**Background**

Contractors and orchard owners mow banks, ditches and rough pasture that are too steep to stand on safely. They need a remote-controlled tracked mower that one person can run from level ground. It travels on a trailer, and crews carry petrol but seldom reach a mains socket. Planned volume is 300 machines a year.

**Goals**

- Cut 35 in (889 mm) wide, with the height set from the transmitter between 25 and 254 mm.
- Climb, cross and descend 45-degree banks in any heading.
- Reach 3.5 km/h on level ground and turn on the spot, with 3,200 W of rated power for travel.
- Mow for an hour on one filling, with fuel still reaching the engine on a slope.
- Push brush aside: the front takes 2,700 N rearward at mid-width.
- Supply 12 V at the nose for attachments.

**Constraints**

- At most 1,500 mm long, 1,550 mm wide and 800 mm high at any cutting height, so that it fits the trailer and passes under branches.
- At most 400 kg, and at most 15 kPa mean pressure on soft ground.
- Outdoor use in dust, wet grass, mud and vibration.
- ISO 5395 applies to blade enclosure and thrown objects. Blade tips stay below 96.5 m/s.
- The machine stops when the radio signal is lost, and has a stop button on board.
- Any electric travel supply is 48 V nominal, which the service workshops are equipped for.
- The maker is a small agricultural steel fabricator. The volume carries no moulds or casting patterns, only small and simple press tools.

## Design

**What a 45-degree bank asks for**

My tally of the pieces comes to about 350 kg, against the 307 kg I have specified; weighing will settle it, so I size for the higher figure. A track of 72 mm pitch on eight teeth has a pitch radius of 8 × 72 / 2π = 92 mm. On 45 degrees each sprocket then needs 350 × 9.81 × 0.707 × 0.0917 / 2 = 111 N m, or about 122 N m with rolling resistance. At the permitted 400 kg the slope alone takes 127 N m.

The tracks are 180 mm wide and bear over 759 mm between their end rollers. Mean pressure is 3,430 N / (2 × 0.759 × 0.18 m²) = 12.6 kPa.

**Two rotors, because one would run too fast**

A single 889 mm rotor at the engine's 3,600 rpm would have tips at 168 m/s, so it would need a reduction. Two rotors of 226.5 mm radius run at 85 m/s straight from the engine. Side by side they would either collide or leave a strip. I set one 82 mm ahead of the crankshaft and the other 82 mm behind, each 218 mm out. Their circles clear each other by 13 mm, yet their cuts overlap by 17 mm, with no timing.

Each rotor is a bar of 450 HB wear steel with two swinging blades. A blade pulls on its M12 bolt with about 7.4 kN (0.34 kg × 0.154 m × 377² rad²/s²), a mean shear of 88 MPa over the thread's 84 mm².

Each cutter has one XPA belt on 112 mm pulleys, rated at 8 kW. Shared evenly, the engine's 12 kW gives a rotor 6 kW at most. Sprung jockey pulleys take up the stretch.

**The engine rides on the deck**

With the engine on the frame, the belts would have to follow 229 mm of deck travel. I put engine, generator and rotors on the deck, so all belt centres stay fixed. The price is a load of 2 × 590 N on the lift, and a centre of mass that rises with the deck.

One upright ram a side would lift at a single point and leave the guides alone to stop the deck from pitching. Instead, each actuator pushes a tie bar between two bell cranks, so four links carry the deck. Two 25 mm hardened rods guide it. From 25 to 254 mm the actuator moves 145 of its 150 mm. At the worst crank angle a side needs 590 N × 194 / 88 mm = 1.3 kN, before friction, against 3 kN rated. The screws lock themselves, and potentiometers keep the sides level.

**Electric tracks, fed by the engine**

Belts and steering clutches would need their own servos and give poor control at creeping speed. Batteries alone would need 3.7 kWh for an hour at rated power, at least 87 kg of lead-acid cells. I use a 3 kW generator with a 48 V, 20 Ah bank as a buffer.

Each side has a 1,600 W brushless motor on a 30:1 worm reducer. It gives 5.45 N m × 30 × 0.76 = 124 N m rated, and 190 N m at the controller's 60 A. At 3,500 rpm the tracks run at 4.0 km/h. Spring-applied brakes are to hold the machine: up to 127 / 30 = 4.2 N m each at 400 kg on 45 degrees, a torque still to be specified.

The sprocket stands 166 mm outside the reducer. Overhung, the peak track pull of 2.07 kN would bend the 25 mm shaft to 224 MPa at the reducer. A flanged bearing on an outer plate cuts this to about 86 MPa at the sprocket, before the keyway. The shaft is 42CrMo4.

**Gauge and undercarriage**

The deck is 932 mm wide, and 10 mm of air on each side sets the tracks 1,132 mm apart. Opposed tracks then turn the machine with 1.35 kN × 1.132 m = 1.5 kN m; scrubbing at a friction of 0.8 takes about 0.5 kN m.

A folded 4 mm beam carries four double-wheel rollers a side on sealed 6204 bearings. The idler's fork slides in a tube and has 40 mm of travel, enough to lever the endless track on.

**A front that pushes**

The bumper is 25 × 50 × 2.5 mm tube on stand-offs 400 mm apart. The push bends it to 2,700 × 400 / 4 / 2,620 mm³ = 103 MPa. The 50 × 50 × 3 mm nose tube behind it sees about 46 MPa at its bolt holes. Sleeves welded through the frame tubes stop the bolts from crushing them.

**Keeping stones in**

Steel walls reach 6.5 mm below the blade edges at the sides and rear. Grass enters at the front through 24 chains, and clippings leave behind the left rotor through six more.

**What 300 a year allows**

Most pieces are S235 tube and plate, sawn or laser-cut, folded, welded and powder coated. Parts that fit together locate their own welds: the legs are notched for rail and beam. Pulleys, spindles and bearing housings are turned from C45, since castings would need patterns. Wheel hubs keep stock in their bearing seats until the wheels are welded on. Only the roller wheels and the tank's embossed front need simple press tools. Engine, tracks, motors, reducers, actuators, bearings and belts are bought.

**Wires, fuel and air that cross a moving joint**

Starter leads, generator leads, engine harness, fuel hose and throttle cable cross from frame to deck in bows longer than the lift. A conduit under the left rail ends in a capped 12 V plug at the nose. The tank holds 613 × 56 × 231 mm = 7.9 litres, and a weighted hose inside follows the fuel. Two filtered fans in the rear box's lid blow on the motors.

**Building and servicing**

The welded frame gets its rollers, reducers and shafts first, then motors, rear box, tank and electrics. The deck is built complete and raised from below, then joined to its guides, cranks and actuators. Tracks and bumper come last. Belts are changed through a 124 mm opening under the crankshaft. The batteries come out backwards one by one once the lid is open and the shelf and strap are out.

The strap is 6 mm S235, so that it holds the batteries if the machine rolls over. Three times their weight (3 × 28 kg × 9.81 = 824 N) bends it to 824 × 396 / 8 / 240 mm³ = 170 MPa, against a yield of 235, and it bows by 4.4 of the 7 mm below the shelf's screws. A 2 mm strap would reach 510 MPa under their weight alone and bow against the shelf. The poles could then short on the steel beside the petrol tank.

**Check against the brief**

- Cut and height range: met, 889 mm and 25 to 254 mm.
- 45 degrees in any heading: missed. My estimated centre of mass lies 133 mm behind the crankshaft and 294 mm high. With the deck near mid-height it stands tail uphill to about 61 degrees and sideways to 66. Nose uphill it rears at 34 to 40 degrees, by the deck's height, since the last roller is only 219 mm behind the centre of mass. The tilt sensor ends that climb at 25, so steep banks are climbed in reverse. To stand at 45 in any heading, the last rollers must sit more than 325 mm behind the centre of mass (219 / tan 34°); how much more has to be worked out, and the longer track on the ground will turn harder. The sensor's limit must then be raised to suit.
- Torque for 45 degrees: open. A straight climb at 350 kg takes 122 of the rated 124 N m, which leaves room for about 6 kg. A full tank takes that up (7.9 × 0.75 = 5.9 kg), and the clutch and spikes called for below come on top, so the motors need more rated torque or a short-time rating for the climb. The finished machine must be weighed, and its motors' heat checked on such a climb. Steering on the bank, or a mass of 400 kg, would draw on peak current. Grip, and the engine's oil supply at that angle, are to be tested. At the scrubbing friction of 0.8 the machine would slide at 39 degrees, so the tracks need steel spikes, which will scar the turf; their number and length have to be worked out and tried.
- Speed, travel power and turning: met. The tracks do 4.0 km/h running light, and level ground takes only about an eighth of the rated torque, which leaves 3.9 against the 3.5 asked; turning has 1.5 kN m for 0.5, and the motors give 3,200 W. At that output they draw about 3.7 kW (2 × 39 A × 48 V), so the bank has to top up the 3 kW generator on long climbs.
- Size: met, about 1,354 × 1,376 mm, and 689 mm high with the deck raised, within 1,500 × 1,550 × 800.
- Mass and ground pressure: met on the estimate, 350 of 400 kg and 12.6 of 15 kPa (14.4 at 400 kg), before petrol, clutch and spikes.
- Front push: met, 103 MPa in the bumper, whose steel yields at 235.
- An hour's fuel: about 1.4 hours if the engine burns 350 g/kWh at full load; to be tested, as is the pick-up on slopes.
- 48 V supply: met, four 12 V batteries in series. 12 V at the nose: a plug is fitted, but its 20 A fuse also feeds about 12 A of other loads; what is left for attachments, and the charging coil's output, must be worked out.
- Tip speed: met, 85 of 96.5 m/s at 3,600 rpm; the governor must keep the unloaded engine below 4,060. Enclosure and thrown objects: to be tested.
- Dust, wet grass, mud and vibration: not shown. Bearings are sealed and fans filtered, but the control board lies bare in a vented box; it needs a coating or cover, then a test.
- Stops: signal loss and button both act through the control circuit; to be tested. Stopping the cutters on their own: missed. There is no blade clutch, so the cutters turn whenever the engine runs and stop only with it. An electric clutch with a brake, worked from the transmitter, must go between the crankshaft and the cutter belts; its room there has to be found. The model below still lacks this clutch, the rollers' new place, the spikes, motors rated for the climb and the control board's protection, and can't be released without all five.

One more point stays open. The tracks run outside the cut and flatten grass that the next pass must lift; whether it does has to be tried.

design.py (build123d, millimetres) builds the pieces and their assembly, and ends with product, the parts list, where each made piece names the folder of its shop programs. Its other words: bodies: what moves as one, the first standing still; joins: how the copies of a body hold; joints: a tree, each at 0 in the pose drawn; stops: copies that meet at the end of a range; loops: pins that close a linkage; couples: gears, screws, belts and cables; springs: their two ends; cables: drawn only; order: each copy with the way it comes from, and how far; show: about six seconds of the product at work; yearly: how many are made in a year; spec: the ratings, loads, sizes and flows of such a product; drives: what moves each axis. Part 1 of 5:

FILE: design.py
"""Remote-controlled tracked slope mower, 35-inch deck. x forward, y to the left, origin on the ground under the crankshaft."""
import math
from functools import cache

from build123d import *


SIDES = (-1, 1)  # right, left
CLEAR = {3: 3.4, 4: 4.5, 5: 5.5, 6: 6.6, 8: 9, 10: 11, 12: 13.5}  # clearance holes
PITCH = {3: 0.5, 4: 0.7, 5: 0.8, 6: 1, 8: 1.25, 10: 1.5, 12: 1.75, 16: 2}
PRESS = 0.04  # a pressed shaft is so much larger than its reamed hole
SEAT_PRESS, NYLON_PRESS = 0.015, 0.08  # a turning ring is so tight on its seat: k5 or N7, and more in nylon
SEAT_SLIDE = 0.015  # a ring that must float is so loose: H7 or g6
PLAY = 0.06  # a running shaft is so much smaller
LEAD_IN = 0.8

# Frame
TUBE, TUBE_WALL = 50, 3
RAIL_Y, RAIL_Z, RAIL_REAR = 390, 405, -437
RAIL_OUT, RAIL_IN, RAIL_TOP = RAIL_Y + TUBE / 2, RAIL_Y - TUBE / 2, RAIL_Z + TUBE / 2
RAIL_FRONT, NOSE_X, NOSE_MITRE = 430, 543, 22.5  # on the tubes' middle lines
NOSE_HALF = RAIL_Y - (NOSE_X - RAIL_FRONT)
DIAGONAL_L = (NOSE_X - RAIL_FRONT) * math.sqrt(2)
SPARE_HOLES_X = (335, 366)  # for a dozer blade
CRUSH_D, CRUSH_WALL, CRUSH_HOLE = 16, 2.5, 16.25  # sleeves that carry the bolts' pull through the tubes, their welds dressed flush
LEG_X, LEG_LEAN, LEG_TOP, LEG_FOOT = (385, RAIL_REAR + TUBE / 2), 20, 427, 135
LEG_ACROSS = TUBE / math.cos(math.radians(LEG_LEAN))
LEG_Y = RAIL_OUT + TUBE_WALL - LEG_ACROSS / 2
LEG_L = (LEG_TOP - LEG_FOOT) / math.cos(math.radians(LEG_LEAN))
CROSS_Z = 325
CROSS_HALF = LEG_Y - LEG_ACROSS / 2 + (LEG_TOP - CROSS_Z) * math.tan(math.radians(LEG_LEAN))

# Bumper and push plate
BUMPER_W, BUMPER_WALL, BUMPER_X = 25, 2.5, 657.5
BUMPER_HALF, BUMPER_SWEEP, BUMPER_R, BUMPER_END = 435, 28, 150, 118
STUB_Y, STUB_W, FOOT_T, FOOT_L, FOOT_BOLTS = 200, 40, 6, 136, 100
STUB_L = BUMPER_X - BUMPER_W / 2 - NOSE_X - TUBE / 2 - FOOT_T
PUSH_T, PUSH_LEAN, PUSH_H, PUSH_FOOT_HALF, PUSH_SLOPE, PUSH_CORNER = 3, 6, 205, 362, 39, 95
PUSH_FLANGE_FROM, PUSH_FLANGE_L, PUSH_FLANGE_W = 8, 185, (52, 12)  # the flange stops short of a point

# Track 180 x 72 x 39 and its wheels
TRACK_Y, TRACK_W, TRACK_PITCH, TRACK_LINKS = 566, 180, 72, 39
CARCASS, LUG_H, HORN_H, POCKET = 22, 18, 22, (42, 22, 16)
LUG_TOP = [(-16, 82), (-8, 33), (-15, 33), (-15, 19), (31, 19), (31, 33), (8, 33), (0, 82)]
LUG_TAPER, FIRST_LUG_X, HORN_Y, HORN_FOOT, HORN_TIP = 17, 504, 20, (15, 8), (7, 4)
SIPES_Y = (46, 58, 70)
TEETH, TOOTH_H, TOOTH_ROOT, TOOTH_TIP, SPROCKET_T = 8, 14, 30, 16, 15
WHEEL_R = 80  # sprocket's root and idler's rim
CORD = TEETH * TRACK_PITCH / (2 * math.pi) - WHEEL_R  # the cords' depth in the rubber
WHEEL_Z, SPROCKET_X, IDLER_X = 220, -560, 527
ROLLER_R, ROLLER_FIRST, ROLLER_STEP = 68, -352, 253
ROLLER_X = [ROLLER_FIRST + i * ROLLER_STEP for i in range(4)]
ROLLER_Z = LUG_H + CARCASS + ROLLER_R
TRACK_WHEELS = [(IDLER_X, WHEEL_Z, WHEEL_R), (SPROCKET_X, WHEEL_Z, WHEEL_R), (ROLLER_X[0], ROLLER_Z, ROLLER_R), (ROLLER_X[-1], ROLLER_Z, ROLLER_R)]
DISH_T, DISH_DEPTH, DISH_BEND, DISH_AT = 3, 32, 8, 32
B6204, B6206 = (20, 47, 14, 28.6), (30, 62, 16, 40)  # bore, outside, width, inner ring's rim
HUB_D, HUB_BORE, ROLLER_HUB_L, IDLER_HUB_L, AXLE_D = 57, 42, 124, 48, 25
IDLER_T, IDLER_WINDOW, IDLER_WINDOW_R = 12, 22, 53
TOP_X, TOP_R, TOP_W, TOP_AT, STUB_AXLE_D = -20, 50, 36, 34, 27
INNER_TOP_X = -100  # a second roller, inside the guide horns, keeps the top run level
TOP_Z = WHEEL_Z + WHEEL_R - TOP_R
BEAM_W, BEAM_T, BEAM_BEND, BEAM_TOP, BEAM_FRONT = 160, 4, 5, 188, 410
BEAM_LOBE, BEAM_ARCH_R, BEAM_ARCH_Z = 32, 100, 128
BEAM_OUT, BEAM_IN = TRACK_Y + BEAM_W / 2, TRACK_Y - BEAM_W / 2
POST_TOP, ROLLER_POST_TOP, SOCKET_HOLE = 272, 266, 25
TAIL_POST_X, TAIL_POST_L, TAIL_POST_WALL = -350, 100, 4
TAIL_BOLTS = [(x, z) for x in (-27, 27) for z in (205, 231, 257)]
OUTER_T, OUTER_END_R = 6, 22
UCFL_BOLTS, UCFL_FLANGE = 99, 14  # UCFL205

# Tensioner
GUIDE_REAR, GUIDE_FRONT, GUIDE_WALL, GUIDE_END_T = 170, 385, 3.5, 16  # the stem has 3 of play, for both tubes' tolerance, the seam and the coat
GUIDE_Z = BEAM_TOP + TUBE / 2
STEM, STEM_WALL, STEM_REAR, STEM_CAP_T, FORK_X, FORK_BACK_T, FORK_H, FORK_GAP, CHEEK_T = 40, 4, 235, 6, 425, 10, 46, 76, 8
TENSION_TRAVEL, TENSION_SCREW_L = FORK_X - GUIDE_FRONT, 100

# Track drive: size 63 worm reducer and 110 mm motor
WORM_CENTRES, REDUCER_HALF, REDUCER_HUB_HALF, REDUCER_PCD, REDUCER_SPIGOT, REDUCER_INPUT, RATIO = 63, 53, 56, 95, 80, 95, 30
MOTOR_W, MOTOR_L, MOTOR_BOLTS, MOTOR_SHAFT, MOTOR_SPIGOT, MOTOR_FLANGE, BRAKE_L = 110, 171, 46, 19, 95, 12, 43
MOTOR_STACK = (40, 136)
DRIVE_T, DRIVE_BEND, DRIVE_Y, DRIVE_BOTTOM, DRIVE_LEDGE_Y = 6, 8, 397, 150, 460
REDUCER_Y = DRIVE_Y - REDUCER_HALF
SHAFT_D, SHAFT_MIDDLE, SHAFT_END_Y = 25, 32, 688
SHAFT_START_Y = REDUCER_Y - REDUCER_HUB_HALF + 1
SPROCKET_HUB_D, SPROCKET_HUB_L, SPROCKET_FLANGE_D, SPROCKET_FLANGE_T, SPROCKET_PCD = 44, 50, 95, 12, 70
SPROCKET_HUB_Y = TRACK_Y - SPROCKET_T / 2 - SPROCKET_FLANGE_T
KEY_W, KEY_H, KEY_SUNK, KEY_ROOM, KEY_L, SHORT_KEY_L = 8, 7, 4, 0.3, 40, 25  # DIN 6885 A
SHAFT_KEYS_Y = (REDUCER_Y + 22, SPROCKET_HUB_Y + SPROCKET_HUB_L / 2)
CIRCLIPS = {20: (19, 1.2), 25: (23.9, 1.2)}  # DIN 471: groove, thickness
END_WASHER_D, END_WASHER_T = 38, 6
SHIELD_BOTTOM, SHIELD_GROMMET_Z = 160, 255
TAIL_T, TAIL_BOTTOM, TAIL_EAR_Y, TAIL_EAR_TOP = 4, 205, 300, 342
TAIL_WINDOW, TAIL_WINDOW_STEP = (160, 55), 186  # let air to the reducers

# Deck lift
PIVOT_X, PIVOT_D, PIVOT_BUSH_D, PIVOT_FLANGE_T = (238, -232), 16, 22, 2
CRANK_T, UPPER_ARM, UPPER_ANGLE, LOWER_ARM, LOWER_ANGLE, LINK_L = 8, 100, 22, 134, 62, 150
CRANK_Y = RAIL_OUT + PIVOT_FLANGE_T + CRANK_T / 2
UPPER = (UPPER_ARM * math.sin(math.radians(UPPER_ANGLE)), UPPER_ARM * math.cos(math.radians(UPPER_ANGLE)))
LOWER = (-LOWER_ARM * math.sin(math.radians(LOWER_ANGLE)), -LOWER_ARM * math.cos(math.radians(LOWER_ANGLE)))
LUG_Z = RAIL_Z + LOWER[1] - math.sqrt(LINK_L**2 - LOWER[0] ** 2)
LINK_T, LINK_EYE, LINK_BELLY, EYE_D, LINK_BOLT, SLEEVE_L, SLEEVE_FLANGE_D, SLEEVE_FLANGE_T = 6, 14, 19, 14, 8, 7, 20, 1
PIN_D, PIN_HOLE = 10, 10.2  # ISO 2341
TIE_W, TIE_H, TIE_WALL, TIE_SLOT_TOP, TIE_SLOT_BOTTOM = 25, 30, 3, 26, 90
TIE_L, TIE_Z = PIVOT_X[0] - PIVOT_X[1], RAIL_Z + UPPER[1]
PUSH_PIN, ANCHOR_PIN = (0, 551), (-398, 568)  # the actuator's eyes
ACTUATOR_L = math.dist(PUSH_PIN, ANCHOR_PIN)
ACTUATOR_TILT = math.degrees(math.atan2(ANCHOR_PIN[1] - PUSH_PIN[1], PUSH_PIN[0] - ANCHOR_PIN[0]))
ACTUATOR_EYE_W, ACTUATOR_ROD, ACTUATOR_GEAR_END, ACTUATOR_TUBE_END, ACTUATOR_CAP_END = 35, 24, 142, 240, 275
ACTUATOR_MOTOR = (84, -16)  # from the rear eye
PUSH_FORK_T, UPRIGHT_T, UPRIGHT_BEND, UPRIGHT_TOE_Y, UPRIGHT_FOOT = 5, 8, 20, 372, (-425, -342)
ROD_X, ROD_Y, ROD_D, ROD_TOP, ROD_FLAT = 8, 318, 25, 578, (22, 10, 4)
BUSH_D, BUSH_L, BUSH_FLANGE_D, BUSH_FLANGE_T, BUSH_PCD, BUSH_PLAY = 40, 59, 62, 8, 51, 0.15  # a plain bush in the sizes of LMF25: 0.8 MPa under the links' pull
BRACKET_T, BRACKET_BEND, BRACKET_L, BRACKET_BOLTS, BRACKET_TOP = 6, 8, 104, 72, 436
ROD_FOOT_L, ROD_FOOT_W, ROD_FOOT_T, ROD_FOOT_BOLTS = 230, 68, 10, 170
ROD_SOCKET_D, ROD_SOCKET_L = 36, 34  # takes the rod's bending moment off its bolt

# Deck
DECK_TOP, DECK_T, DECK_BEND, DECK_R, DECK_HALF, DECK_REAR = 228, 3, 4, 568, 466, -355
DECK_NECK, DECK_SHOULDER_X, DECK_FLANGE_X, DECK_REAR_HALF = 378, 372, (-290, 250), 380
CUT, CUT_LOW, CUT_HIGH = 889, 25, 254
# Flanges, skirts and rear band wall the blades in, to 6.5 below their edges; chains close the front and the outlet (ISO 5395)
SKIRT_T, SKIRT_H, SKIRT_INSET, SKIRT_LAND = 3, 78, 7, 3
DECK_FLANGE_H, DECK_INSIDE = DECK_T + SKIRT_H, DECK_HALF - DECK_T
RIB_X, RIB_H = 206, 40  # cross ribs carry the engine between the lugs
RIB_RELIEF, RIB_RELIEF_R = 10, 250  # the blades' nuts pass under an arch in the rib
BAND_H, BAND_HALF, CHAIN_Z, FRONT_CHAINS, CHAIN_STEP = 36, 41.6, 208, 24, 3.5
REAR_BAND_X, OUTLET_Y, REAR_CHAINS, REAR_CHAIN_STEP = -345, 150, 6, 35  # the outlet lies behind the left rotor, out of its chains' reach
CHAIN_D, CHAIN_P, CHAIN_W, CHAIN_LINKS = 6, 42, 24, 3  # DIN 5685 C
FRONT_CHAIN_ANGLES = [(i - (FRONT_CHAINS - 1) / 2) * CHAIN_STEP for i in range(FRONT_CHAINS)]
REAR_CHAINS_Y = [OUTLET_Y + (i - (REAR_CHAINS - 1) / 2) * REAR_CHAIN_STEP for i in range(REAR_CHAINS)]

# Cutters and belt drive, heights from the deck's top
ROTOR_AT, GENERATOR_X = (82, 218), -266  # the left rotor; the right one lies opposite, across the crankshaft
ROTOR_R = CUT / 2 - ROTOR_AT[1]
HOUSING_D, HOUSING_L, HOUSING_FLANGE_D, HOUSING_FLANGE_T, HOUSING_PCD, HOUSING_SHOULDER, HOUSING_FLOAT = 76, 46, 120, 10, 100, 55, 0.2
HOUSING_TOP = 6  # housing, spindle and pulley count their heights from here
SPINDLE_TOP, SPINDLE_COLLAR, SPINDLE_FLANGE_D, SPINDLE_FLANGE_Z, SPINDLE_PCD, SPINDLE_PILOT = 29, 38, 80, (-58, -48), 58, 25
CARRIER_T, CARRIER_W, BLADE_PIVOT, BLADE_T, BLADE_W, BLADE_BEVEL, BLADE_EDGE_L = 6, 90, 110, 6, 60, 25, 52
BLADE_DROP, BLADE_KNEE, BLADE_CRANK, BLADE_BEND = 10, 27, 20, 24  # the blade is cranked down, so that its edge runs below bush and bolts
BLADE_BUSH_D, BLADE_BUSH_L, BLADE_BUSH_FLANGE_D, BLADE_BUSH_FLANGE_T = 24, 7, 36, 4
CARRIER_Z = DECK_TOP + HOUSING_TOP + SPINDLE_FLANGE_Z[0] - CARRIER_T
BLADE_Z = CARRIER_Z - BLADE_T - 0.5 - BLADE_DROP
# An XPA belt on 112 pulleys is rated 8 kW at 3,600 rpm, against the 4.5 to 6 kW of a rotor.
SMALL_PULLEY, LARGE_PULLEY, JOCKEY_PULLEY, GROOVE_STEP, GROOVE_W, GROOVE_DEPTH, GROOVE_ANGLE, RIM_ABOVE, BELT_H = 90, 112, 80, 15, 11, 11, 34, 2.8, 10  # SPA
GROOVES_Z = [20 + i * GROOVE_STEP for i in range(3)]  # right rotor, left rotor, generator
PULLEY_EDGE, PULLEY_HUB_D, PULLEY_HUB_TOP, PULLEY_DISH_D, PULLEY_WEB_Z, CRANK_SHOULDER_Z = 10, 40, 30, 80, 34, 62
JOCKEY_OUT, JOCKEY_HUB_D, JOCKEY_HUB_L = 60, 20, 18  # sideways from the middle of the belt, on its slack side
JOCKEY_ARM, JOCKEY_ARM_T, JOCKEY_EYE, JOCKEY_EAR = 110, 8, 20, (-59, -115)  # from the arm's pivot
JOCKEY_TAKE_UP, JOCKEY_SWING = 13, 8  # outwards as the belt stretches, and inwards to fit it
# The spring pulls 175 N, which keeps 180 N in the slack run: the belt slips at 29 N m.
SPRING_WIRE, SPRING_D, SPRING_Z, SPRING_ANCHOR = 2.8, 22, 23, (-94, 270)
SPRING_POST_D, SPRING_POST_L, SPRING_NECK, SPRING_NECK_Z = 10, 28, 7, (17, 25)
CRANKSHAFT_D, CRANKSHAFT_L, CRANK_KEY_W, GENERATOR_SHAFT = 25.4, 80.2, 6.35, 17  # 1 x 3-5/32 in shaft with a 1/4 in key
HATCH_D, HATCH_T, HATCH_HOLE, HATCH_PCD, HATCH_EYE = 164, 2, 124, 144, 40  # under the crankshaft, for changing the belts
BRIDGE_T, BRIDGE_BEND, BRIDGE_H, BRIDGE_HALF, BRIDGE_FOOT, BRIDGE_W, BRIDGE_BOLTS, BELT_WINDOW = 4, 5, 73, 112, 150, 216, (134, 88), (124, 20)
CRANK_END_Z = BRIDGE_H - CRANKSHAFT_L
STAND_L, STAND_HALF, STAND_FOOT, STAND_BOLTS, STAND_TONGUE = 150, 124, 166, (42, 150), (72, 140)
STAND_TAB, STAND_TAB_Z, STAND_SCREW_X, GUARD_GAP = 26, (24, 56), -62, 5
STAND_SCREW_Z, GUARD_H = sum(STAND_TAB_Z) / 2, BRIDGE_H - BRIDGE_T - GUARD_GAP
ENGINE_Z, ENGINE_BOLTS, ENGINE_PILOT, GENERATOR_BOLTS, GENERATOR_D, GENERATOR_L, SLOT_TRAVEL = DECK_TOP + BRIDGE_H, 90, 84, 50, 140, 100, 18
GUARD_T, GUARD_BEND, HOOD_HALF, HOOD_H, HOOD_FOOT = 1.5, 2, 82, 108, 112
FENCE_X, FENCE_Y, FENCE_H, COVER_LIP, COVER_SCREWS_X, COVER_SCREW_Z = (-BRIDGE_HALF, 150), (110, 283), 60, 26, (-60, 40), 46

# Rear box and tank
BOX_T, BOX_BEND, BOX_HALF, BOX_REAR, BOX_FLOOR, BOX_TOP = 2, 2, 418, -640, 300, 584
BOX_CHAMFER, BOX_RIDGE_X, BOX_EAVE_Z, BOX_TAB_TOP, BOX_NOTCH = 28, -576, 508, 378, (-557, 284)
BOX_BOLTS_Y, TAB_BOLT_Y, TAB_BOLT_Z, LID_SCREW_Z = 225, 355, 324, 362
HINGE_Y, HINGE_L, HINGE_LEAF, HINGE_T, HINGE_KNUCKLE, HINGE_HOLES = 350, 60, 24, 2, 8, (16, 20)
BUFFER_AT, BUFFER_D, BUFFER_H, BUFFER_HOLE = (80, 200), 20, 20, 6  # from the hinge, and across
LID_SLOPE = math.degrees(math.atan2(BOX_TOP - BOX_EAVE_Z, BOX_RIDGE_X - BOX_REAR + BOX_T))
LIP_L, LIP_GAP, SEAL = 18, 3.5, (10, 5)  # roof and lid are folded in at the ridge, and squeeze a sponge strip between them
STOP_AT, AERIAL_AT, METER_AT, KEY_AT, PANEL_HOLE = (-222, 400), (-222, 345), (222, 345), (222, 400), 22.3  # y, z on the lid
# A filtered fan blows 30 L/s on to each motor; the air leaves past the reducers, controllers and batteries, 9 K warmer at full load
FAN_AT, FAN_W, FAN_T, FAN_BOLTS, FAN_HOLE, FILTER_T = (340, 440), 120, 38, 105, 114, 8
VENT_AT, SLOTS_Z = (-560, 450), 430
GROMMET_AT, GROMMET_HOLE, GROMMET_BORE = (-480, 225), 40, 32
THROTTLE_AT, THROTTLE_BOLTS, THROTTLE_OUT = (-590, 468), 44, 34
ARM_T, ARM_H, ARM_X, ARM_BOLTS_X = 4, 44, (-444, -512, -540, -626), (-458, -492)  # the throttle's bracket
TANK_T, TANK_BEND, TANK_HALF, TANK_FRONT, TANK_BOTTOM = 1.5, 2, 308, -378, CROSS_Z + TUBE / 2
TANK_EAR_Y, TANK_EAR_Z, TANK_EAR_H = 327, 538, 30
DIAMOND, DIAMOND_STEP, DIAMOND_Z, DIAMOND_EYE, DIAMOND_H, DIAMOND_FLANK = 64, 88, 475, 9, 2, 45
NECK_Y, NECK_D, NECK_BORE, NECK_H = 250, 48, 38, 28
# The fuel is drawn by a weighted hose that hangs from the middle of the tank and follows the slope
OUTLET_AT, OUTLET_D, OUTLET_L, OUTLET_THREAD, OUTLET_PITCH, DIP_TUBE_D, DIP_TUBE_END = (-394, 562), 24, 12, 16, 1.5, 6, 25
NECK_X = (RAIL_REAR + TANK_FRONT) / 2

# Electrics
BATTERY, BATTERIES, BATTERY_X, POLE = (181, 77, 167), 5, -541, (-74, 22, 6)
STRAP_W, STRAP_FOOT, SHELF_HALF, SHELF_FOOT, SHELF_Z, SHELF_X, SHELF_BOLTS_X = 40, 34, 254, 280, 494, (-598, -444), (-580, -470)
STRAP_T, STRAP_BEND = 6, 8  # holds the batteries upside down
PAD_T, PAD_GAP, TRAY_PLAY, TRAY_LIP, TRAY_WINDOW = 8, 5.5, 3.5, 14, (120, 330)  # sponge pads take up the cases' tolerance
STRAP_HALF, STRAP_H = BATTERIES * BATTERY[1] / 2 + PAD_GAP, BATTERY[2] + PAD_GAP
STRAP_BOLT_Y, SHELF_BOLT_Y, SHELF_WINDOW = STRAP_HALF + 24, SHELF_HALF + 16, (110, 140)
CONTROLLER, CONTROLLER_AT, CONTROLLER_EARS = (120, 90, 48), (-524, 198), (136, 60)
BOARD, BOARD_CORNER, BOARD_AT, STANDOFF_L = (130, 170, 1.6), 3, (-520, -60), 10
BOARD_HOLES = [(x, y) for x in (-60, 60) for y in (-80, 0, 80)]
TERMINAL_X, HEADER_Y = -57, 77  # on the board
TERMINALS_Y = {"right lift": -66, "engine": -48, "supply": -30, "stop": -15, "left lift": 15, "fan": 28, "contactor": 41, "carburettor": 54, "brakes": 67}
HEADERS = {"receiver": (-32, HEADER_Y), "left track": (16, HEADER_Y), "right track": (38, HEADER_Y), "left lift": (50, 52), "right lift": (50, 40)}
CONTACTOR_AT, FUSE_AT, GENERATOR_FUSE_AT, FUSE_BLOCK_AT, SHUNT_AT, RECEIVER_AT = (-486, 72), (-560, 134), (-484, 134), (-560, 106), (-484, 107), (-570, 70)
EAR_SPAN, STUD_AT, PILOT_HOLE = 62, 16, 3.3
FUSE_STUD_AT, FUSE_STUD_D = 15, 5  # for a MIDI fuse link, ISO 8820-5 type SF30
CONDUIT_D, CONDUIT_Y, CONDUIT_DROP, CONDUIT_CLIPS_X = 12, 380, 8, (-190, -70, 90, 225, 270, 335)  # under the left rail
PLUG_AT, PLUG_L, PLUG_W, PLUG_CAP_L = (490, 320), 40, 20, 12  # ends the conduit under the left nose corner

# Standard parts
FLANGE_HEAD = {6: (10, 6.6, 14.2), 8: (13, 8.1, 18), 10: (15, 9.2, 22.3), 12: (16, 11.5, 26.6)}  # DIN 6921: flats, height, flange
NUT = {8: (13, 6.8, 9.2), 10: (16, 8.4, 11.4), 12: (18, 10.8, 14.4), 16: (24, 14.8, 14.8)}  # flats, hexagon's height, whole height
PIN_WASHER, PIVOT_WASHER, JOCKEY_WASHER, CLEVIS_END = (10.5, 20, 2), (17, 30, 3), (13, 37, 3), 4.5  # ISO 7089, ISO 7093, ISO 2341
CLINCH_HOLE = {6: 8.7}
SUNK_HEAD = 26.9  # ISO 10642 M12
UP = (Align.CENTER, Align.CENTER, Align.MIN)
DOWN = (Align.CENTER, Align.CENTER, Align.MAX)


def polar(r, angle, x=0, y=0):
    return x + r * math.cos(math.radians(angle)), y + r * math.sin(math.radians(angle))


def corners(x, y):
    return [(-x, -y), (x, -y), (x, y), (-x, y)]


def bolt_circle(d, count=4, first=45):
    return [polar(d / 2, first + i * 360 / count) for i in range(count)]


def normals(wheels):
    """For each circle (x, y, r), the outward direction of the straight run that leaves it for the next."""
    return [math.degrees(math.atan2(b[1] - a[1], b[0] - a[0]) - math.acos((a[2] - b[2]) / math.dist(a[:2], b[:2]))) for a, b in zip(wheels, wheels[1:] + wheels[:1])]


def wrap(wheels, grow=0):
    """The face inside a band that runs anticlockwise round circles (x, y, r); r = 0 is a corner, r < 0 a hollow."""
    wheels = [(x, y, r + grow) for x, y, r in wheels]
    ways, edges = normals(wheels), []
    for i, (x, y, r) in enumerate(wheels):
        turn = (ways[i] - ways[i - 1]) % 360 - 360 * (r < 0)
        if r:
            edges.append(Edge.make_three_point_arc(*(polar(r, ways[i - 1] + f * turn, x, y) for f in (0, 0.5, 1))))
        x1, y1, r1 = wheels[(i + 1) % len(wheels)]
        edges.append(Edge.make_line(polar(r, ways[i], x, y), polar(r1, ways[i], x1, y1)))
    return Face(Wire(edges))


def outline(points):
    """A polygon; a corner (x, y, r) is rounded."""
    with BuildSketch() as face:
        Polygon(*[p[:2] for p in points], align=None)
        for p in points:
            if len(p) > 2 and p[2]:
                fillet(face.vertices().sort_by_distance((*p[:2], 0))[0], p[2])
    one = face.face()
    return one if one.normal_at().Z > 0 else -one


def folded(points, t, r):
    """Section of a folded sheet: one face runs through the points, the metal lies to their left, r is the inner radius."""
    ways = [math.degrees(math.atan2(b[1] - a[1], b[0] - a[0])) for a, b in zip(points, points[1:])]
    near, far = [], []
    for p, before, after in zip(points, ways[:1] + ways, ways + ways[-1:]):
        turn = (after - before + 180) % 360 - 180
        near.append((*p, turn and r + t * (turn > 0)))
        far.append((*polar(t / math.cos(math.radians(turn / 2)), before + turn / 2 + 90, *p), turn and r + t * (turn < 0)))
    return outline(near + far[::-1])


def hat(half, height, foot, t, r):
    """Section of a hat that stands on y = 0; half and height are taken inside."""
    return folded([(-foot, 0), (-half, 0), (-half, height), (half, height), (half, 0), (foot, 0)], t, r)


def box_section(w, h, wall):
    with BuildSketch() as section:
        RectangleRounded(w, h, 2 * wall)
        RectangleRounded(w - 2 * wall, h - 2 * wall, wall, mode=Mode.SUBTRACT)
    return section.sketch


def sawn(start, end, mitres=(0, 0), w=TUBE, h=TUBE, wall=TUBE_WALL):
    """Box tube along x; a mitre moves the cut along x with y."""
    with BuildPart() as tube:
        extrude(Plane.YZ.offset(start - w) * box_section(w, h, wall), end - start + 2 * w)
        for x, mitre, keep in zip((start, end), mitres, (Keep.TOP, Keep.BOTTOM)):
            split(bisect_by=Plane((x, 0, 0), z_dir=(*polar(1, -mitre), 0)), keep=keep)
    return tube.part


def turned(profile):
    """A body of revolution about z from (r, z) corners."""
    with BuildPart() as body:
        revolve(Plane.XZ * outline(profile), Axis.Z)
    return body.part


def block(x0, x1, y0, y1, z0, z1, r=0):
    with BuildPart() as body:
        with Locations(((x0 + x1) / 2, (y0 + y1) / 2, (z0 + z1) / 2)):
            Box(abs(x1 - x0), abs(y1 - y0), abs(z1 - z0))
        if r:
            fillet(body.edges(), r)
    return body.part


def rod(start, end, d):
    way = Vector(end) - Vector(start)
    return Solid.make_cylinder(d / 2, way.length, Plane(start, z_dir=way))


def keyway(bore, w=KEY_W, proud=KEY_H - KEY_SUNK):
    """Section of a hub's keyway, toward +x."""
    return outline([(0, -w / 2), (bore / 2 + proud + KEY_ROOM, -w / 2), (bore / 2 + proud + KEY_ROOM, w / 2), (0, w / 2)])


def key_seat(d, z, length):
    """The room of a round-ended key in a shaft along z, toward +x."""
    with BuildPart() as seat:
        with BuildSketch(Plane((d / 2 - KEY_SUNK, 0, z), x_dir=(0, 0, 1), z_dir=(1, 0, 0))):
            SlotOverall(length, KEY_W)
        extrude(amount=KEY_H)
    return seat.part


def blind_tap(d, depth):
    """A tapped hole down from z = 0, with the tap drill's run-out and point."""
    core, deep = (d - PITCH[d]) / 2, depth + 3 * PITCH[d]
    return turned([(0, 0), (d / 2, 0), (d / 2, -depth), (core, -depth), (core, -deep), (0, -deep - 0.6 * core)])


# ---------------------------------------------------------------- frame

RAIL_BOLTS_X = [ROD_X + s * BRACKET_BOLTS / 2 for s in SIDES]
NOSE_BOLTS_Y = [s * STUB_Y + k * FOOT_BOLTS / 2 for s in SIDES for k in SIDES]


def make_rail():
    with BuildPart() as rail:
        add(sawn(RAIL_REAR, RAIL_FRONT, (0, NOSE_MITRE)))
        with BuildSketch(Plane.XZ):
            with Locations(*[(x, 0) for x in PIVOT_X]):
                Circle(PIVOT_BUSH_D / 2)
            with Locations(*[(x, 0) for x in RAIL_BOLTS_X]):
                Circle(CRUSH_HOLE / 2)
        extrude(amount=TUBE, both=True, mode=Mode.SUBTRACT)
        with Locations(*[(x, 0) for x in SPARE_HOLES_X]):
            Hole(CLEAR[10] / 2)
    return rail.part


def make_nose_corner():
    with BuildPart() as tube:
        add(sawn(0, DIAGONAL_L, (-NOSE_MITRE, NOSE_MITRE)))
    return tube.part


def make_nose_tube():
    with BuildPart() as tube:
        add(sawn(-NOSE_HALF, NOSE_HALF, (-NOSE_MITRE, NOSE_MITRE)))
        with BuildSketch(Plane.XZ):
            with Locations(*[(y, 0) for y in NOSE_BOLTS_Y]):
                Circle(CRUSH_HOLE / 2)
        extrude(amount=TUBE, both=True, mode=Mode.SUBTRACT)
    return tube.part


LEG_NOTCHES = [(RAIL_OUT - LEG_Y, RAIL_Z - TUBE / 2 - LEG_TOP, -1, 2 * TUBE_WALL), (BEAM_IN - LEG_Y, BEAM_TOP - LEG_TOP, 1, BEAM_BEND + BEAM_T)]  # corner, side, radius


def make_leg():
    with BuildPart() as leg:
        add(sawn(0, LEG_L, (LEG_LEAN, LEG_LEAN)))
        with BuildSketch(Plane.XY.rotated((0, 0, 90 - LEG_LEAN))):  # seats for the rail and the track beam
            for x, y, side, r in LEG_NOTCHES:
                with Locations((x + side * TUBE, y - side * TUBE)):
                    RectangleRounded(2 * TUBE, 2 * TUBE, r)
        extrude(amount=TUBE, both=True, mode=Mode.SUBTRACT)
    return leg.part


def make_cross_tube():
    with BuildPart() as tube:
        add(sawn(-CROSS_HALF, CROSS_HALF, (LEG_LEAN, -LEG_LEAN)))
        with Locations(*[(s * BOX_BOLTS_Y, 0) for s in SIDES]):
            Hole(CRUSH_HOLE / 2)
    return tube.part


def make_crush_sleeve():
    with BuildPart() as sleeve:
        Cylinder(CRUSH_D / 2, TUBE)
        Hole(CRUSH_D / 2 - CRUSH_WALL)
    return sleeve.part


def make_drive_shield():  # keeps what the blades throw off the reducers
    top, slope = CROSS_Z - TUBE / 2, math.tan(math.radians(LEG_LEAN))
    half = [(CROSS_HALF + (CROSS_Z - z) * slope, z) for z in (SHIELD_BOTTOM, top)]
    with BuildPart() as shield:
        with BuildSketch():
            add(outline(half + [(-y, z) for y, z in half[::-1]]))
            with Locations(*[(s * GROMMET_AT[1], SHIELD_GROMMET_Z) for s in SIDES]):
                Circle(GROMMET_HOLE / 2, mode=Mode.SUBTRACT)
        extrude(amount=BOX_T)
    return shield.part


def make_track_beam():
    neck = BEAM_TOP - BEAM_BEND - BEAM_T - 4
    edge = [(BEAM_FRONT, BEAM_TOP + 1, 0), (RAIL_REAR, BEAM_TOP + 1, 0), (RAIL_REAR, neck, 0)]
    for x in ROLLER_X:
        edge += [(x, ROLLER_Z, BEAM_LOBE), (x + ROLLER_STEP / 2, BEAM_ARCH_Z - BEAM_ARCH_R, -BEAM_ARCH_R)]
    edge[-1] = (BEAM_FRONT, neck, 0)
    with BuildPart() as beam:
        half = BEAM_W / 2
        extrude(Plane.YZ.offset(RAIL_REAR) * folded([(half, 0), (half, BEAM_TOP), (-half, BEAM_TOP), (-half, 0)], BEAM_T, BEAM_BEND), BEAM_FRONT + TUBE - RAIL_REAR)
        with BuildSketch(Plane.XZ):
            add(wrap(edge))
            with Locations(*[(x, ROLLER_Z) for x in ROLLER_X]):
                Circle(CLEAR[10] / 2, mode=Mode.SUBTRACT)
        extrude(amount=BEAM_W, both=True, mode=Mode.INTERSECT)
    return beam.part


def make_roller_post():
    with BuildPart() as post:
        add(sawn(BEAM_TOP, ROLLER_POST_TOP))
        with Locations((TOP_Z, 0)):
            Hole(CLEAR[10] / 2)
            Cylinder(SOCKET_HOLE / 2, TUBE, align=DOWN, mode=Mode.SUBTRACT)  # lets the stub axle's bolt in
    return post.part


def make_tail_post():
    with BuildPart() as post:
        add(sawn(BEAM_TOP, POST_TOP, w=TAIL_POST_L, wall=TAIL_POST_WALL))
        with BuildSketch():
            with Locations(*[(z, x) for x, z in TAIL_BOLTS]):
                Circle(CLEAR[8] / 2)
        extrude(amount=TUBE, mode=Mode.SUBTRACT)
    return post.part


def make_guide_tube():
    with BuildPart() as tube:
        add(sawn(GUIDE_REAR, GUIDE_FRONT, wall=GUIDE_WALL))
    return tube.part


def make_guide_end():
    with BuildPart() as plate:
        with BuildSketch():
            RectangleRounded(TUBE, TUBE, 2 * GUIDE_WALL)
            Circle(16 / 2, mode=Mode.SUBTRACT)
        extrude(amount=GUIDE_END_T)
    return plate.part


def make_left_drive_plate():
    knee, out = RAIL_REAR - DRIVE_BEND - DRIVE_T, DRIVE_Y + DRIVE_T
    under = BOX_FLOOR - DRIVE_BEND - DRIVE_T
    with BuildPart() as plate:
        extrude(Plane.YZ.offset(BOX_REAR) * folded([(DRIVE_LEDGE_Y, BOX_FLOOR), (DRIVE_Y, BOX_FLOOR), (DRIVE_Y, DRIVE_BOTTOM)], DRIVE_T, DRIVE_BEND), knee - 8 - BOX_REAR)
        extrude(Plane.XY.offset(DRIVE_BOTTOM) * folded([(knee - 10, DRIVE_Y), (RAIL_REAR, DRIVE_Y), (RAIL_REAR, BEAM_IN - 6)], DRIVE_T, DRIVE_BEND), under - 8 - DRIVE_BOTTOM)
        with BuildSketch(Plane.XZ.offset(-out)):
            with Locations((SPROCKET_X, WHEEL_Z)):
                Circle(REDUCER_SPIGOT / 2 + 0.2)
            with Locations(*[(SPROCKET_X + x, WHEEL_Z + z) for x, z in bolt_circle(REDUCER_PCD)]):
                Circle(CLEAR[8] / 2)
        extrude(amount=DRIVE_T, mode=Mode.SUBTRACT)
    return plate.part


def make_right_drive_plate():
    with BuildPart() as plate:
        add(make_left_drive_plate())
        mirror(about=Plane.XZ, mode=Mode.REPLACE)
    return plate.part


def make_tail_plate():
    half = [(DRIVE_LEDGE_Y, TAIL_BOTTOM, 10), (DRIVE_LEDGE_Y, TAIL_EAR_TOP, 10), (TAIL_EAR_Y, TAIL_EAR_TOP, 5), (TAIL_EAR_Y, BOX_FLOOR)]
    with BuildPart() as plate:
        with BuildSketch():
            add(outline(half + [(-p[0], *p[1:]) for p in half[::-1]]))
            with Locations(*[(s * TAB_BOLT_Y, TAB_BOLT_Z) for s in SIDES]):
                Circle(CLEAR[8] / 2, mode=Mode.SUBTRACT)
            with Locations((0, (TAIL_BOTTOM + BOX_FLOOR) / 2)):
                with GridLocations(TAIL_WINDOW_STEP, 0, 4, 1):
                    SlotOverall(*TAIL_WINDOW, mode=Mode.SUBTRACT)
        extrude(amount=TAIL_T)
    return plate.part


def make_left_upright():
    (rear, front), x, z = UPRIGHT_FOOT, ANCHOR_PIN[0], ANCHOR_PIN[1] - RAIL_TOP
    face, heel = CRANK_Y + UPRIGHT_T / 2, UPRIGHT_T + UPRIGHT_BEND + 2
    with BuildPart() as upright:
        extrude(Plane.YZ.offset(rear) * folded([(UPRIGHT_TOE_Y, 0), (face, 0), (face, z + 20)], UPRIGHT_T, UPRIGHT_BEND), front - rear)
        with BuildSketch(Plane.XZ):
            add(wrap([(rear, heel, 0), (rear, 0, 0), (front, 0, 0), (front, heel, 0), (x + 76, z - 28, -60), (x, z, 14)]))
            with Locations((x, z)):
                Circle(PIN_HOLE / 2, mode=Mode.SUBTRACT)
        extrude(amount=-TRACK_Y, mode=Mode.INTERSECT)
    return upright.part


def make_right_upright():
    with BuildPart() as upright:
        add(make_left_upright())
        mirror(about=Plane.XZ, mode=Mode.REPLACE)
    return upright.part


def make_bumper():
    bend_end = (BUMPER_R * (math.cos(math.radians(BUMPER_SWEEP)) - 1), BUMPER_HALF + BUMPER_R * math.sin(math.radians(BUMPER_SWEEP)))
    with BuildPart() as bumper:
        with BuildLine() as path:
            Line((0, -BUMPER_HALF), (0, BUMPER_HALF))
            for s in SIDES:
                TangentArc((0, s * BUMPER_HALF), (bend_end[0], s * bend_end[1]), tangent=(0, s))
                PolarLine((bend_end[0], s * bend_end[1]), BUMPER_END, s * (90 + BUMPER_SWEEP))
        line = path.wire()
        sweep(Plane(line @ 0, x_dir=(line % 0).cross(Vector(0, 0, 1)), z_dir=line % 0) * box_section(BUMPER_W, TUBE, BUMPER_WALL), line)
    return bumper.part


def make_bumper_stub():
    with BuildPart() as stub:
        add(sawn(0, STUB_L, w=STUB_W, h=STUB_W))
    return stub.part


def make_bumper_foot():
    with BuildPart() as foot:
        with BuildSketch():
            RectangleRounded(FOOT_L, TUBE, 6)
            with GridLocations(FOOT_BOLTS, 0, 2, 1):
                Circle(CLEAR[10] / 2, mode=Mode.SUBTRACT)
        extrude(amount=FOOT_T)
    return foot.part


def make_push_plate():
    top_half = PUSH_FOOT_HALF - PUSH_H * math.tan(math.radians(PUSH_SLOPE))
    edge = Plane((*polar(PUSH_FLANGE_FROM, 90 + PUSH_SLOPE, PUSH_FOOT_HALF), 0), x_dir=(*polar(1, PUSH_SLOPE), 0), z_dir=(*polar(1, 90 + PUSH_SLOPE), 0))
    with BuildPart() as flange:  # folded back along the slanted edge, and tapering upward
        extrude(edge * folded([(-5, 0), (2 * PUSH_T, 0), (2 * PUSH_T, PUSH_FLANGE_W[0])], PUSH_T, PUSH_T), PUSH_FLANGE_L)
        with BuildSketch(Plane(edge.origin, x_dir=edge.z_dir, z_dir=-edge.x_dir)):
            Polygon((0, PUSH_FLANGE_W[0]), (PUSH_FLANGE_L, PUSH_FLANGE_W[1]), (PUSH_FLANGE_L, PUSH_FLANGE_W[0]), align=None)
        extrude(amount=3 * PUSH_T, both=True, mode=Mode.SUBTRACT)
    with BuildPart() as plate:
        extrude(outline([(-PUSH_FOOT_HALF, 0), (PUSH_FOOT_HALF, 0), (top_half, PUSH_H, PUSH_CORNER), (-top_half, PUSH_H, PUSH_CORNER)]), -PUSH_T)
        add([flange.part, flange.part.mirror(Plane.YZ)])
    return plate.part


# ---------------------------------------------------------------- running gear

def track_stations(first):
    """Places one pitch apart on the track's inner face: x, z and the outward direction, from the idler's top backward."""
    ways, runs = normals(TRACK_WHEELS), []
    for i, (x, z, r) in enumerate(TRACK_WHEELS):
        x1, z1, r1 = following = TRACK_WHEELS[(i + 1) % 4]
        turn = (ways[(i + 1) % 4] - ways[i]) % 360
        runs += [(math.dist(polar(r, ways[i], x, z), polar(r1, ways[i], x1, z1)), (x, z, r), ways[i], 0), (math.radians(turn) * (r1 + CORD), following, ways[i], turn)]
    whole, stations = sum(run[0] for run in runs), []
    for k in range(TRACK_LINKS):
        s = (first + k * whole / TRACK_LINKS) % whole
        for length, (x, z, r), way, turn in runs:
            if s <= length:
                break
            s -= length
        way += turn * s / length
        stations.append((*polar(0 if turn else s, way + 90, *polar(r, way, x, z)), way))
    return stations


CORE_FIRST = IDLER_X - FIRST_LUG_X
POCKETS = track_stations(CORE_FIRST + TRACK_PITCH / 2)
SPROCKET_PHASE = min(POCKETS, key=lambda p: p[0])[2] % (360 / TEETH)


def make_track():
    def on_track(stations):
        return [Plane((x, 0, z), x_dir=(polar(1, way - 90)[0], 0, polar(1, way - 90)[1]), z_dir=(polar(1, way)[0], 0, polar(1, way)[1])) for x, z, way in stations]

    top = outline(LUG_TOP)
    foot = Face(top.outer_wire().offset_2d((LUG_H + 7) * math.tan(math.radians(LUG_TAPER)), kind=Kind.INTERSECTION))
    with BuildPart() as core:  # one pitch's tread lugs and guide horns
        loft([Plane.XY.offset(CARCASS - 7) * foot, Plane.XY.offset(CARCASS + LUG_H) * top], ruled=True)
        loft([Plane((0, HORN_Y, z)) * outline(corners(*half)) for z, half in ((2, HORN_FOOT), (-HORN_H, HORN_TIP))], ruled=True)
        with Locations(*[(0, y, CARCASS + LUG_H) for y in SIPES_Y]):
            Box(TRACK_PITCH, 2, 2, mode=Mode.SUBTRACT)
        mirror(about=Plane.XZ)
    with BuildPart() as track:
        with BuildSketch(Plane.XZ):
            add(wrap(TRACK_WHEELS, CARCASS))
            add(wrap(TRACK_WHEELS), mode=Mode.SUBTRACT)
        extrude(amount=TRACK_W / 2, both=True)
        with Locations(*on_track(track_stations(CORE_FIRST))):
            add(core.part)
        with Locations(*on_track(POCKETS)):  # for the sprocket's teeth, between the cores
            Box(POCKET[0], POCKET[1], 2 * POCKET[2], mode=Mode.SUBTRACT)
        split(bisect_by=Plane.XY)  # the ground flattens the lugs that roll on to it
    return track.part


def make_roller_wheel():
    with BuildPart() as wheel:
        revolve(Plane.XZ * folded([(HUB_D / 2 + 0.1, 0), (ROLLER_R, 0), (ROLLER_R, DISH_DEPTH)], DISH_T, DISH_BEND), Axis.Z)
    return wheel.part


def bearing_seat(bearing, face, bore, tight=SEAT_PRESS):
    """A bore's profile from the face at z inward, down to the shoulder."""
    r = (bearing[1] - tight) / 2
    return [(r + LEAD_IN, face), (r, face - LEAD_IN), (r, face - bearing[2]), (bore / 2, face - bearing[2])]


def wheel_hub(length, stock=0):
    """Its seats are bored after the wheel is welded on; until then they keep stock."""
    half = [(HUB_D / 2, length / 2 - LEAD_IN), (HUB_D / 2 - LEAD_IN, length / 2), *bearing_seat(B6204, length / 2, HUB_BORE, SEAT_PRESS + 2 * stock)]
    with BuildPart() as hub:
        add(turned(half + [(r, -z) for r, z in half[::-1]]))
    return hub.part


def make_roller_hub():
    return wheel_hub(ROLLER_HUB_L)


def make_idler_hub():
    return wheel_hub(IDLER_HUB_L)


AXLE_TAP, AXLE_R = 20, (B6204[0] - 0.02) / 2  # g6: the standing inner rings slide on


def axle_end(length, hub):
    r, shoulder = AXLE_R, hub / 2 - B6204[2]
    return [(r - LEAD_IN, length / 2), (r, length / 2 - LEAD_IN), (r, shoulder), (AXLE_D / 2, shoulder)]


def wheel_axle(length, hub):
    end = [(0, length / 2), *axle_end(length, hub)]
    with BuildPart() as axle:
        add(turned(end + [(r, -z) for r, z in end[::-1]]))
        with Locations(Pos(0, 0, length / 2), Pos(0, 0, -length / 2) * Rot(180, 0, 0)):
            add(blind_tap(10, AXLE_TAP), mode=Mode.SUBTRACT)
    return axle.part


def make_roller_axle():
    return wheel_axle(BEAM_W - 2 * BEAM_T, ROLLER_HUB_L)


def make_idler_axle():
    return wheel_axle(FORK_GAP, IDLER_HUB_L)


def make_idler_disc():
    with BuildPart() as disc:
        with BuildSketch():
            Circle(WHEEL_R)
            Circle(HUB_D / 2 + 0.1, mode=Mode.SUBTRACT)
            with PolarLocations(IDLER_WINDOW_R, 6):
                Circle(IDLER_WINDOW / 2, mode=Mode.SUBTRACT)
        extrude(amount=IDLER_T / 2, both=True)
    return disc.part


def make_fork_stem():
    with BuildPart() as stem:
        add(sawn(STEM_REAR, FORK_X, w=STEM, h=STEM, wall=STEM_WALL))
    return stem.part


def make_stem_cap():
    with BuildPart() as cap:
        with BuildSketch():
            RectangleRounded(STEM - 4, STEM - 4, 6)
        extrude(amount=STEM_CAP_T)
    return cap.part


def make_fork_back():
    with BuildPart() as back:
        with BuildSketch():
            RectangleRounded(FORK_GAP + 2 * CHEEK_T + 8, FORK_H, 2)
            Circle(CLEAR[10] / 2, mode=Mode.SUBTRACT)  # vents the stem
        extrude(amount=FORK_BACK_T)
    return back.part


def make_fork_cheek():
    root, middle = FORK_X + FORK_BACK_T - IDLER_X, GUIDE_Z - WHEEL_Z
    with BuildPart() as cheek:
        with BuildSketch():
            add(wrap([(root, middle + FORK_H / 2, 0), (root, middle - FORK_H / 2, 0), (0, 0, 24)]))
            Circle(CLEAR[10] / 2, mode=Mode.SUBTRACT)
        extrude(amount=CHEEK_T / 2, both=True)
    return cheek.part


def make_top_roller():
    half = [(TOP_R, TOP_W / 2 - 3), (TOP_R - 3, TOP_W / 2), *bearing_seat(B6204, TOP_W / 2, HUB_BORE, NYLON_PRESS)]
    with BuildPart() as roller:
        add(turned(half + [(r, -z) for r, z in half[::-1]]))
    return roller.part


STUB_SHOULDER = TOP_AT - TUBE / 2
STUB_CLIP = STUB_SHOULDER + TOP_W
STUB_END = STUB_CLIP + 5

def make_stub_axle():
    r, (groove, t) = AXLE_R, CIRCLIPS[20]
    with BuildPart() as stub:
        add(turned([(0, 0), (STUB_AXLE_D / 2, 0), (STUB_AXLE_D / 2, STUB_SHOULDER), (r, STUB_SHOULDER), (r, STUB_CLIP), (groove / 2, STUB_CLIP),
                    (groove / 2, STUB_CLIP + t + 0.1), (r, STUB_CLIP + t + 0.1), (r, STUB_END - LEAD_IN), (r - LEAD_IN, STUB_END), (0, STUB_END)]))
        with Locations(Rot(180, 0, 0)):
            add(blind_tap(10, AXLE_TAP + 4), mode=Mode.SUBTRACT)
    return stub.part


def make_sprocket():
    with BuildPart() as sprocket:
        with BuildSketch():
            Circle(WHEEL_R)
            with PolarLocations(0, TEETH):
                add(outline([(WHEEL_R - 4, -TOOTH_ROOT / 2), (WHEEL_R + TOOTH_H, -TOOTH_TIP / 2, 5), (WHEEL_R + TOOTH_H, TOOTH_TIP / 2, 5), (WHEEL_R - 4, TOOTH_ROOT / 2)]))
            Circle(SPROCKET_HUB_D / 2 + 0.15, mode=Mode.SUBTRACT)
            with Locations(*bolt_circle(SPROCKET_PCD)):
                Circle(CLEAR[10] / 2, mode=Mode.SUBTRACT)
            with PolarLocations(WHEEL_R - 19, TEETH):  # mud holes
                Circle(9, mode=Mode.SUBTRACT)
        extrude(amount=SPROCKET_T / 2, both=True)
    return sprocket.part


def make_sprocket_hub():
    bore, boss, flange = SHAFT_D / 2, SPROCKET_HUB_D / 2, SPROCKET_FLANGE_D / 2
    with BuildPart() as hub:
        add(turned([(bore, LEAD_IN), (bore + LEAD_IN, 0), (flange, 0), (flange, SPROCKET_FLANGE_T), (boss, SPROCKET_FLANGE_T), (boss, SPROCKET_HUB_L - LEAD_IN),
                    (boss - LEAD_IN, SPROCKET_HUB_L), (bore + LEAD_IN, SPROCKET_HUB_L), (bore, SPROCKET_HUB_L - LEAD_IN)]))
        extrude(keyway(SHAFT_D), SPROCKET_HUB_L, mode=Mode.SUBTRACT)
        with Locations(*bolt_circle(SPROCKET_PCD)):
            Hole(10 / 2)
    return hub.part


SHAFT_R = SHAFT_D / 2 - 0.01
SHAFT_CLIP_Y = SPROCKET_HUB_Y + SPROCKET_HUB_L


def make_drive_shaft():  # z is the distance from the machine's middle
    r, middle, (groove, t) = SHAFT_R, SHAFT_MIDDLE / 2, CIRCLIPS[25]
    inner = REDUCER_Y + REDUCER_HUB_HALF
    with BuildPart() as shaft:
        add(turned([(0, SHAFT_START_Y), (r - LEAD_IN, SHAFT_START_Y), (r, SHAFT_START_Y + LEAD_IN), (r, inner), (middle, inner), (middle, SPROCKET_HUB_Y), (r, SPROCKET_HUB_Y),
                    (r, SHAFT_CLIP_Y), (groove / 2, SHAFT_CLIP_Y), (groove / 2, SHAFT_CLIP_Y + t + 0.1), (r, SHAFT_CLIP_Y + t + 0.1),
                    (r, SHAFT_END_Y - LEAD_IN), (r - LEAD_IN, SHAFT_END_Y), (0, SHAFT_END_Y)]))
        add([key_seat(SHAFT_D, y, KEY_L) for y in SHAFT_KEYS_Y], mode=Mode.SUBTRACT)
        with Locations(Pos(0, 0, SHAFT_START_Y) * Rot(180, 0, 0)):
            add(blind_tap(10, AXLE_TAP + 4), mode=Mode.SUBTRACT)
    return shaft.part


def make_end_washer():
    with BuildPart() as washer:
        with BuildSketch():
            Circle(END_WASHER_D / 2)
            Circle(11.5 / 2, mode=Mode.SUBTRACT)
        extrude(amount=END_WASHER_T)
    return washer.part


def make_outer_plate():
    x, ear = TAIL_POST_X - SPROCKET_X, UCFL_BOLTS / 2
    low, high = BEAM_TOP + 3 - WHEEL_Z, POST_TOP - WHEEL_Z
    with BuildPart() as plate:
        with BuildSketch():
            add(wrap([(-ear, 0, OUTER_END_R), (0, 0, 42), (x + TAIL_POST_L / 2 - 8, low + 8, 8), (x + TAIL_POST_L / 2 - 8, high - 8, 8), (0, 0, 42)]))
            Circle(SHAFT_D / 2 + 8, mode=Mode.SUBTRACT)
            with GridLocations(UCFL_BOLTS, 0, 2, 1):
                Circle(CLEAR[12] / 2, mode=Mode.SUBTRACT)
            with Locations(*[(x + dx, z - WHEEL_Z) for dx, z in TAIL_BOLTS]):
                Circle(CLEAR[8] / 2, mode=Mode.SUBTRACT)
        extrude(amount=OUTER_T / 2, both=True)
    return plate.part


# ---------------------------------------------------------------- deck lift

def make_crank():
    with BuildPart() as crank:
        with BuildSketch():
            add(wrap([(4, -4, 28), (*UPPER, 15), (-70, 44, -44), (*LOWER, LINK_EYE)]))
            Circle(PIVOT_D / 2, mode=Mode.SUBTRACT)
            with Locations(UPPER):
                Circle(EYE_D / 2, mode=Mode.SUBTRACT)
            with Locations(LOWER):
                Circle(LINK_BOLT / 2, mode=Mode.SUBTRACT)
        extrude(amount=CRANK_T / 2, both=True)
    return crank.part


PIVOT_GRIP = CRANK_T + PIVOT_FLANGE_T + TUBE + PIVOT_WASHER[2] + 1  # head to the clip, with play for the tube's size and its coat
PIVOT_CROSS_HOLE, PIVOT_L, PIVOT_HEAD = 4.5, 72, (25, 4)
PIVOT_CLIP_Z = -PIVOT_GRIP - PIVOT_CROSS_HOLE / 2
PIVOT_PROFILE = [((PIVOT_D - PLAY) / 2 - LEAD_IN, -PIVOT_L), ((PIVOT_D - PLAY) / 2, LEAD_IN - PIVOT_L), ((PIVOT_D - PLAY) / 2, -CRANK_T), ((PIVOT_D + PRESS) / 2, 0.5 - CRANK_T),
                 ((PIVOT_D + PRESS) / 2, 0), (PIVOT_HEAD[0] / 2, 0), (PIVOT_HEAD[0] / 2, PIVOT_HEAD[1] - 1), (PIVOT_HEAD[0] / 2 - 1, PIVOT_HEAD[1])]


def make_pivot_pin():
    with BuildPart() as pin:
        add(turned([(0, -PIVOT_L), *PIVOT_PROFILE, (0, PIVOT_HEAD[1])]))
        with Locations(Pos(0, 0, PIVOT_CLIP_Z) * Rot(0, 90, 0)):
            Hole(PIVOT_CROSS_HOLE / 2)
    return pin.part


def bush(bore, d, length, flange_d=0, flange_t=0):
    """A bush that hangs from z = 0, its flange above."""
    top = [(d / 2, 0), (flange_d / 2, 0), (flange_d / 2, flange_t)] if flange_d else [(d / 2, 0)]
    with BuildPart() as body:
        add(turned([(bore / 2, -length), (d / 2 - 0.4, -length), (d / 2, 0.4 - length), *top, (bore / 2 + 0.4, flange_t), (bore / 2, flange_t - 0.4)]))
    return body.part


PIVOT_BUSH = (PIVOT_D, PIVOT_BUSH_D + PRESS, TUBE, 30, PIVOT_FLANGE_T)
EYE_BUSH = (PIN_D + 0.1, EYE_D + PRESS, TIE_W - 2 * TIE_WALL - 0.5)
LINK_SLEEVE = (LINK_BOLT + 0.2, EYE_D - 0.1, SLEEVE_L, SLEEVE_FLANGE_D, SLEEVE_FLANGE_T)
BLADE_BUSH = (12.2, BLADE_BUSH_D - 0.4, BLADE_BUSH_L, BLADE_BUSH_FLANGE_D, BLADE_BUSH_FLANGE_T)
SPINDLE_SPACER = (B6206[0] + 0.2, SPINDLE_COLLAR, HOUSING_L - 2 * B6206[2])
AXLE_SPACER = (B6204[0] + 0.2, 27, (FORK_GAP - IDLER_HUB_L) / 2)
JOCKEY_SPACER = (10.5, JOCKEY_HUB_D, GROOVE_STEP)
JOCKEY_BUSH = (12.2, JOCKEY_EYE - 0.1, JOCKEY_ARM_T + 0.3, 30, 3)
CRANK_SPACER = (CRANKSHAFT_D + 0.2, 34, round(PULLEY_WEB_Z - CRANK_END_Z + 1))
ROD_SOCKET = (ROD_D + 0.1, ROD_SOCKET_D, ROD_SOCKET_L)


def make_pivot_bush():
    return bush(*PIVOT_BUSH)


def make_axle_spacer():  # keeps a wheel in the middle of its beam or fork
    return bush(*AXLE_SPACER)


def make_eye_bush():
    return bush(*EYE_BUSH)


def make_link_sleeve():
    return bush(*LINK_SLEEVE)


def make_link():
    bow, window = 420, LINK_L / 2 - 26
    with BuildPart() as link:
        with BuildSketch():
            add(wrap([(0, 0, LINK_EYE), (LINK_L / 2, bow - LINK_BELLY, bow), (LINK_L, 0, LINK_EYE), (LINK_L / 2, LINK_BELLY - bow, bow)]))
            add(wrap([(LINK_L / 2 - window, 0, 7), (LINK_L / 2, bow / 2 - 11, bow / 2), (LINK_L / 2 + window, 0, 7), (LINK_L / 2, 11 - bow / 2, bow / 2)]), mode=Mode.SUBTRACT)
            with Locations((0, 0), (LINK_L, 0)):
                Circle(EYE_D / 2, mode=Mode.SUBTRACT)
        extrude(amount=LINK_T / 2, both=True)
    return link.part


def make_tie_bar():
    gap = TIE_W - 2 * TIE_WALL
    with BuildPart() as bar:
        add(sawn(-TIE_L / 2 - TIE_H / 2, TIE_L / 2 + TIE_H / 2, w=TIE_W, h=TIE_H, wall=TIE_WALL))
        with BuildSketch(Plane.XZ):
            SlotCenterToCenter(TIE_L - 2, TIE_H + 2)
            with GridLocations(TIE_L, 0, 2, 1):
                Circle(PIN_HOLE / 2, mode=Mode.SUBTRACT)
        extrude(amount=TIE_W, both=True, mode=Mode.INTERSECT)
        for way, back in ((1, TIE_SLOT_TOP), (-1, TIE_SLOT_BOTTOM)):  # the ends are opened into forks for the cranks
            with BuildSketch():
                with GridLocations(TIE_L, 0, 2, 1):
                    SlotOverall(2 * back, gap)
            extrude(amount=way * TIE_H, mode=Mode.SUBTRACT)
    return bar.part


def make_push_fork():
    foot = TIE_Z - PUSH_PIN[1] - 4
    with BuildPart() as cheek:
        with BuildSketch():
            add(wrap([(-14, foot + 4, 4), (30, foot + 4, 4), (6, 8, 8), (-8, 8, 8)]))
            Circle(PIN_HOLE / 2, mode=Mode.SUBTRACT)
        extrude(amount=PUSH_FORK_T / 2, both=True)
    return cheek.part


ROD_L, ROD_TAP = ROD_TOP - DECK_TOP - ROD_FOOT_T, 26


def make_guide_rod():
    across, high, below = ROD_FLAT
    with BuildPart() as guide:
        Cylinder(ROD_D / 2, ROD_L, align=UP)
        chamfer(guide.edges().filter_by(GeomType.CIRCLE), LEAD_IN)
        with Locations(*[(0, s * (across / 2 + 5), ROD_L - below) for s in SIDES]):  # spanner flats
            Box(ROD_D, 10, high, align=DOWN, mode=Mode.SUBTRACT)
        with Locations(Rot(180, 0, 0)):
            add(blind_tap(12, ROD_TAP), mode=Mode.SUBTRACT)
    return guide.part


def make_rod_foot():
    with BuildPart() as foot:
        with BuildSketch():
            RectangleRounded(ROD_FOOT_L, ROD_FOOT_W, 14)
            Circle(CLEAR[12] / 2, mode=Mode.SUBTRACT)
            with GridLocations(ROD_FOOT_BOLTS, 0, 2, 1):
                Circle(CLEAR[10] / 2, mode=Mode.SUBTRACT)
        extrude(amount=ROD_FOOT_T)
    return foot.part


def make_rod_socket():
    return bush(*ROD_SOCKET)


def make_bush_bracket():  # about the rod's axis, with the rail toward +y
    wall = RAIL_IN - ROD_Y
    with BuildPart() as bracket:
        extrude(Plane.YZ * folded([(wall, RAIL_Z - 22), (wall, BRACKET_TOP), (-38, BRACKET_TOP)], BRACKET_T, BRACKET_BEND), BRACKET_L / 2, both=True)
        chamfer(bracket.edges().filter_by(Axis.Z).group_by(Axis.Y)[0], 22)
        Hole(BUSH_D / 2 + 0.1, 2 * BRACKET_TOP)
        with Locations(*bolt_circle(BUSH_PCD)):
            Hole(5 / 2, 2 * BRACKET_TOP)
        with BuildSketch(Plane.XZ):
            with Locations(*[(s * BRACKET_BOLTS / 2, RAIL_Z) for s in SIDES]):
                Circle(CLEAR[10] / 2)
        extrude(amount=-wall, mode=Mode.SUBTRACT)
    return bracket.part


# ---------------------------------------------------------------- deck and cutter, z from the deck's top

ROD_FOOT_BOLTS_AT = [(ROD_X + k * ROD_FOOT_BOLTS / 2, s * ROD_Y) for s in SIDES for k in SIDES]
BRIDGE_BOLTS_AT = corners(*BRIDGE_BOLTS) + [(GENERATOR_X + x, y) for x, y in corners(*STAND_BOLTS)]
ROTORS_AT = [(s * ROTOR_AT[0], s * ROTOR_AT[1]) for s in SIDES]
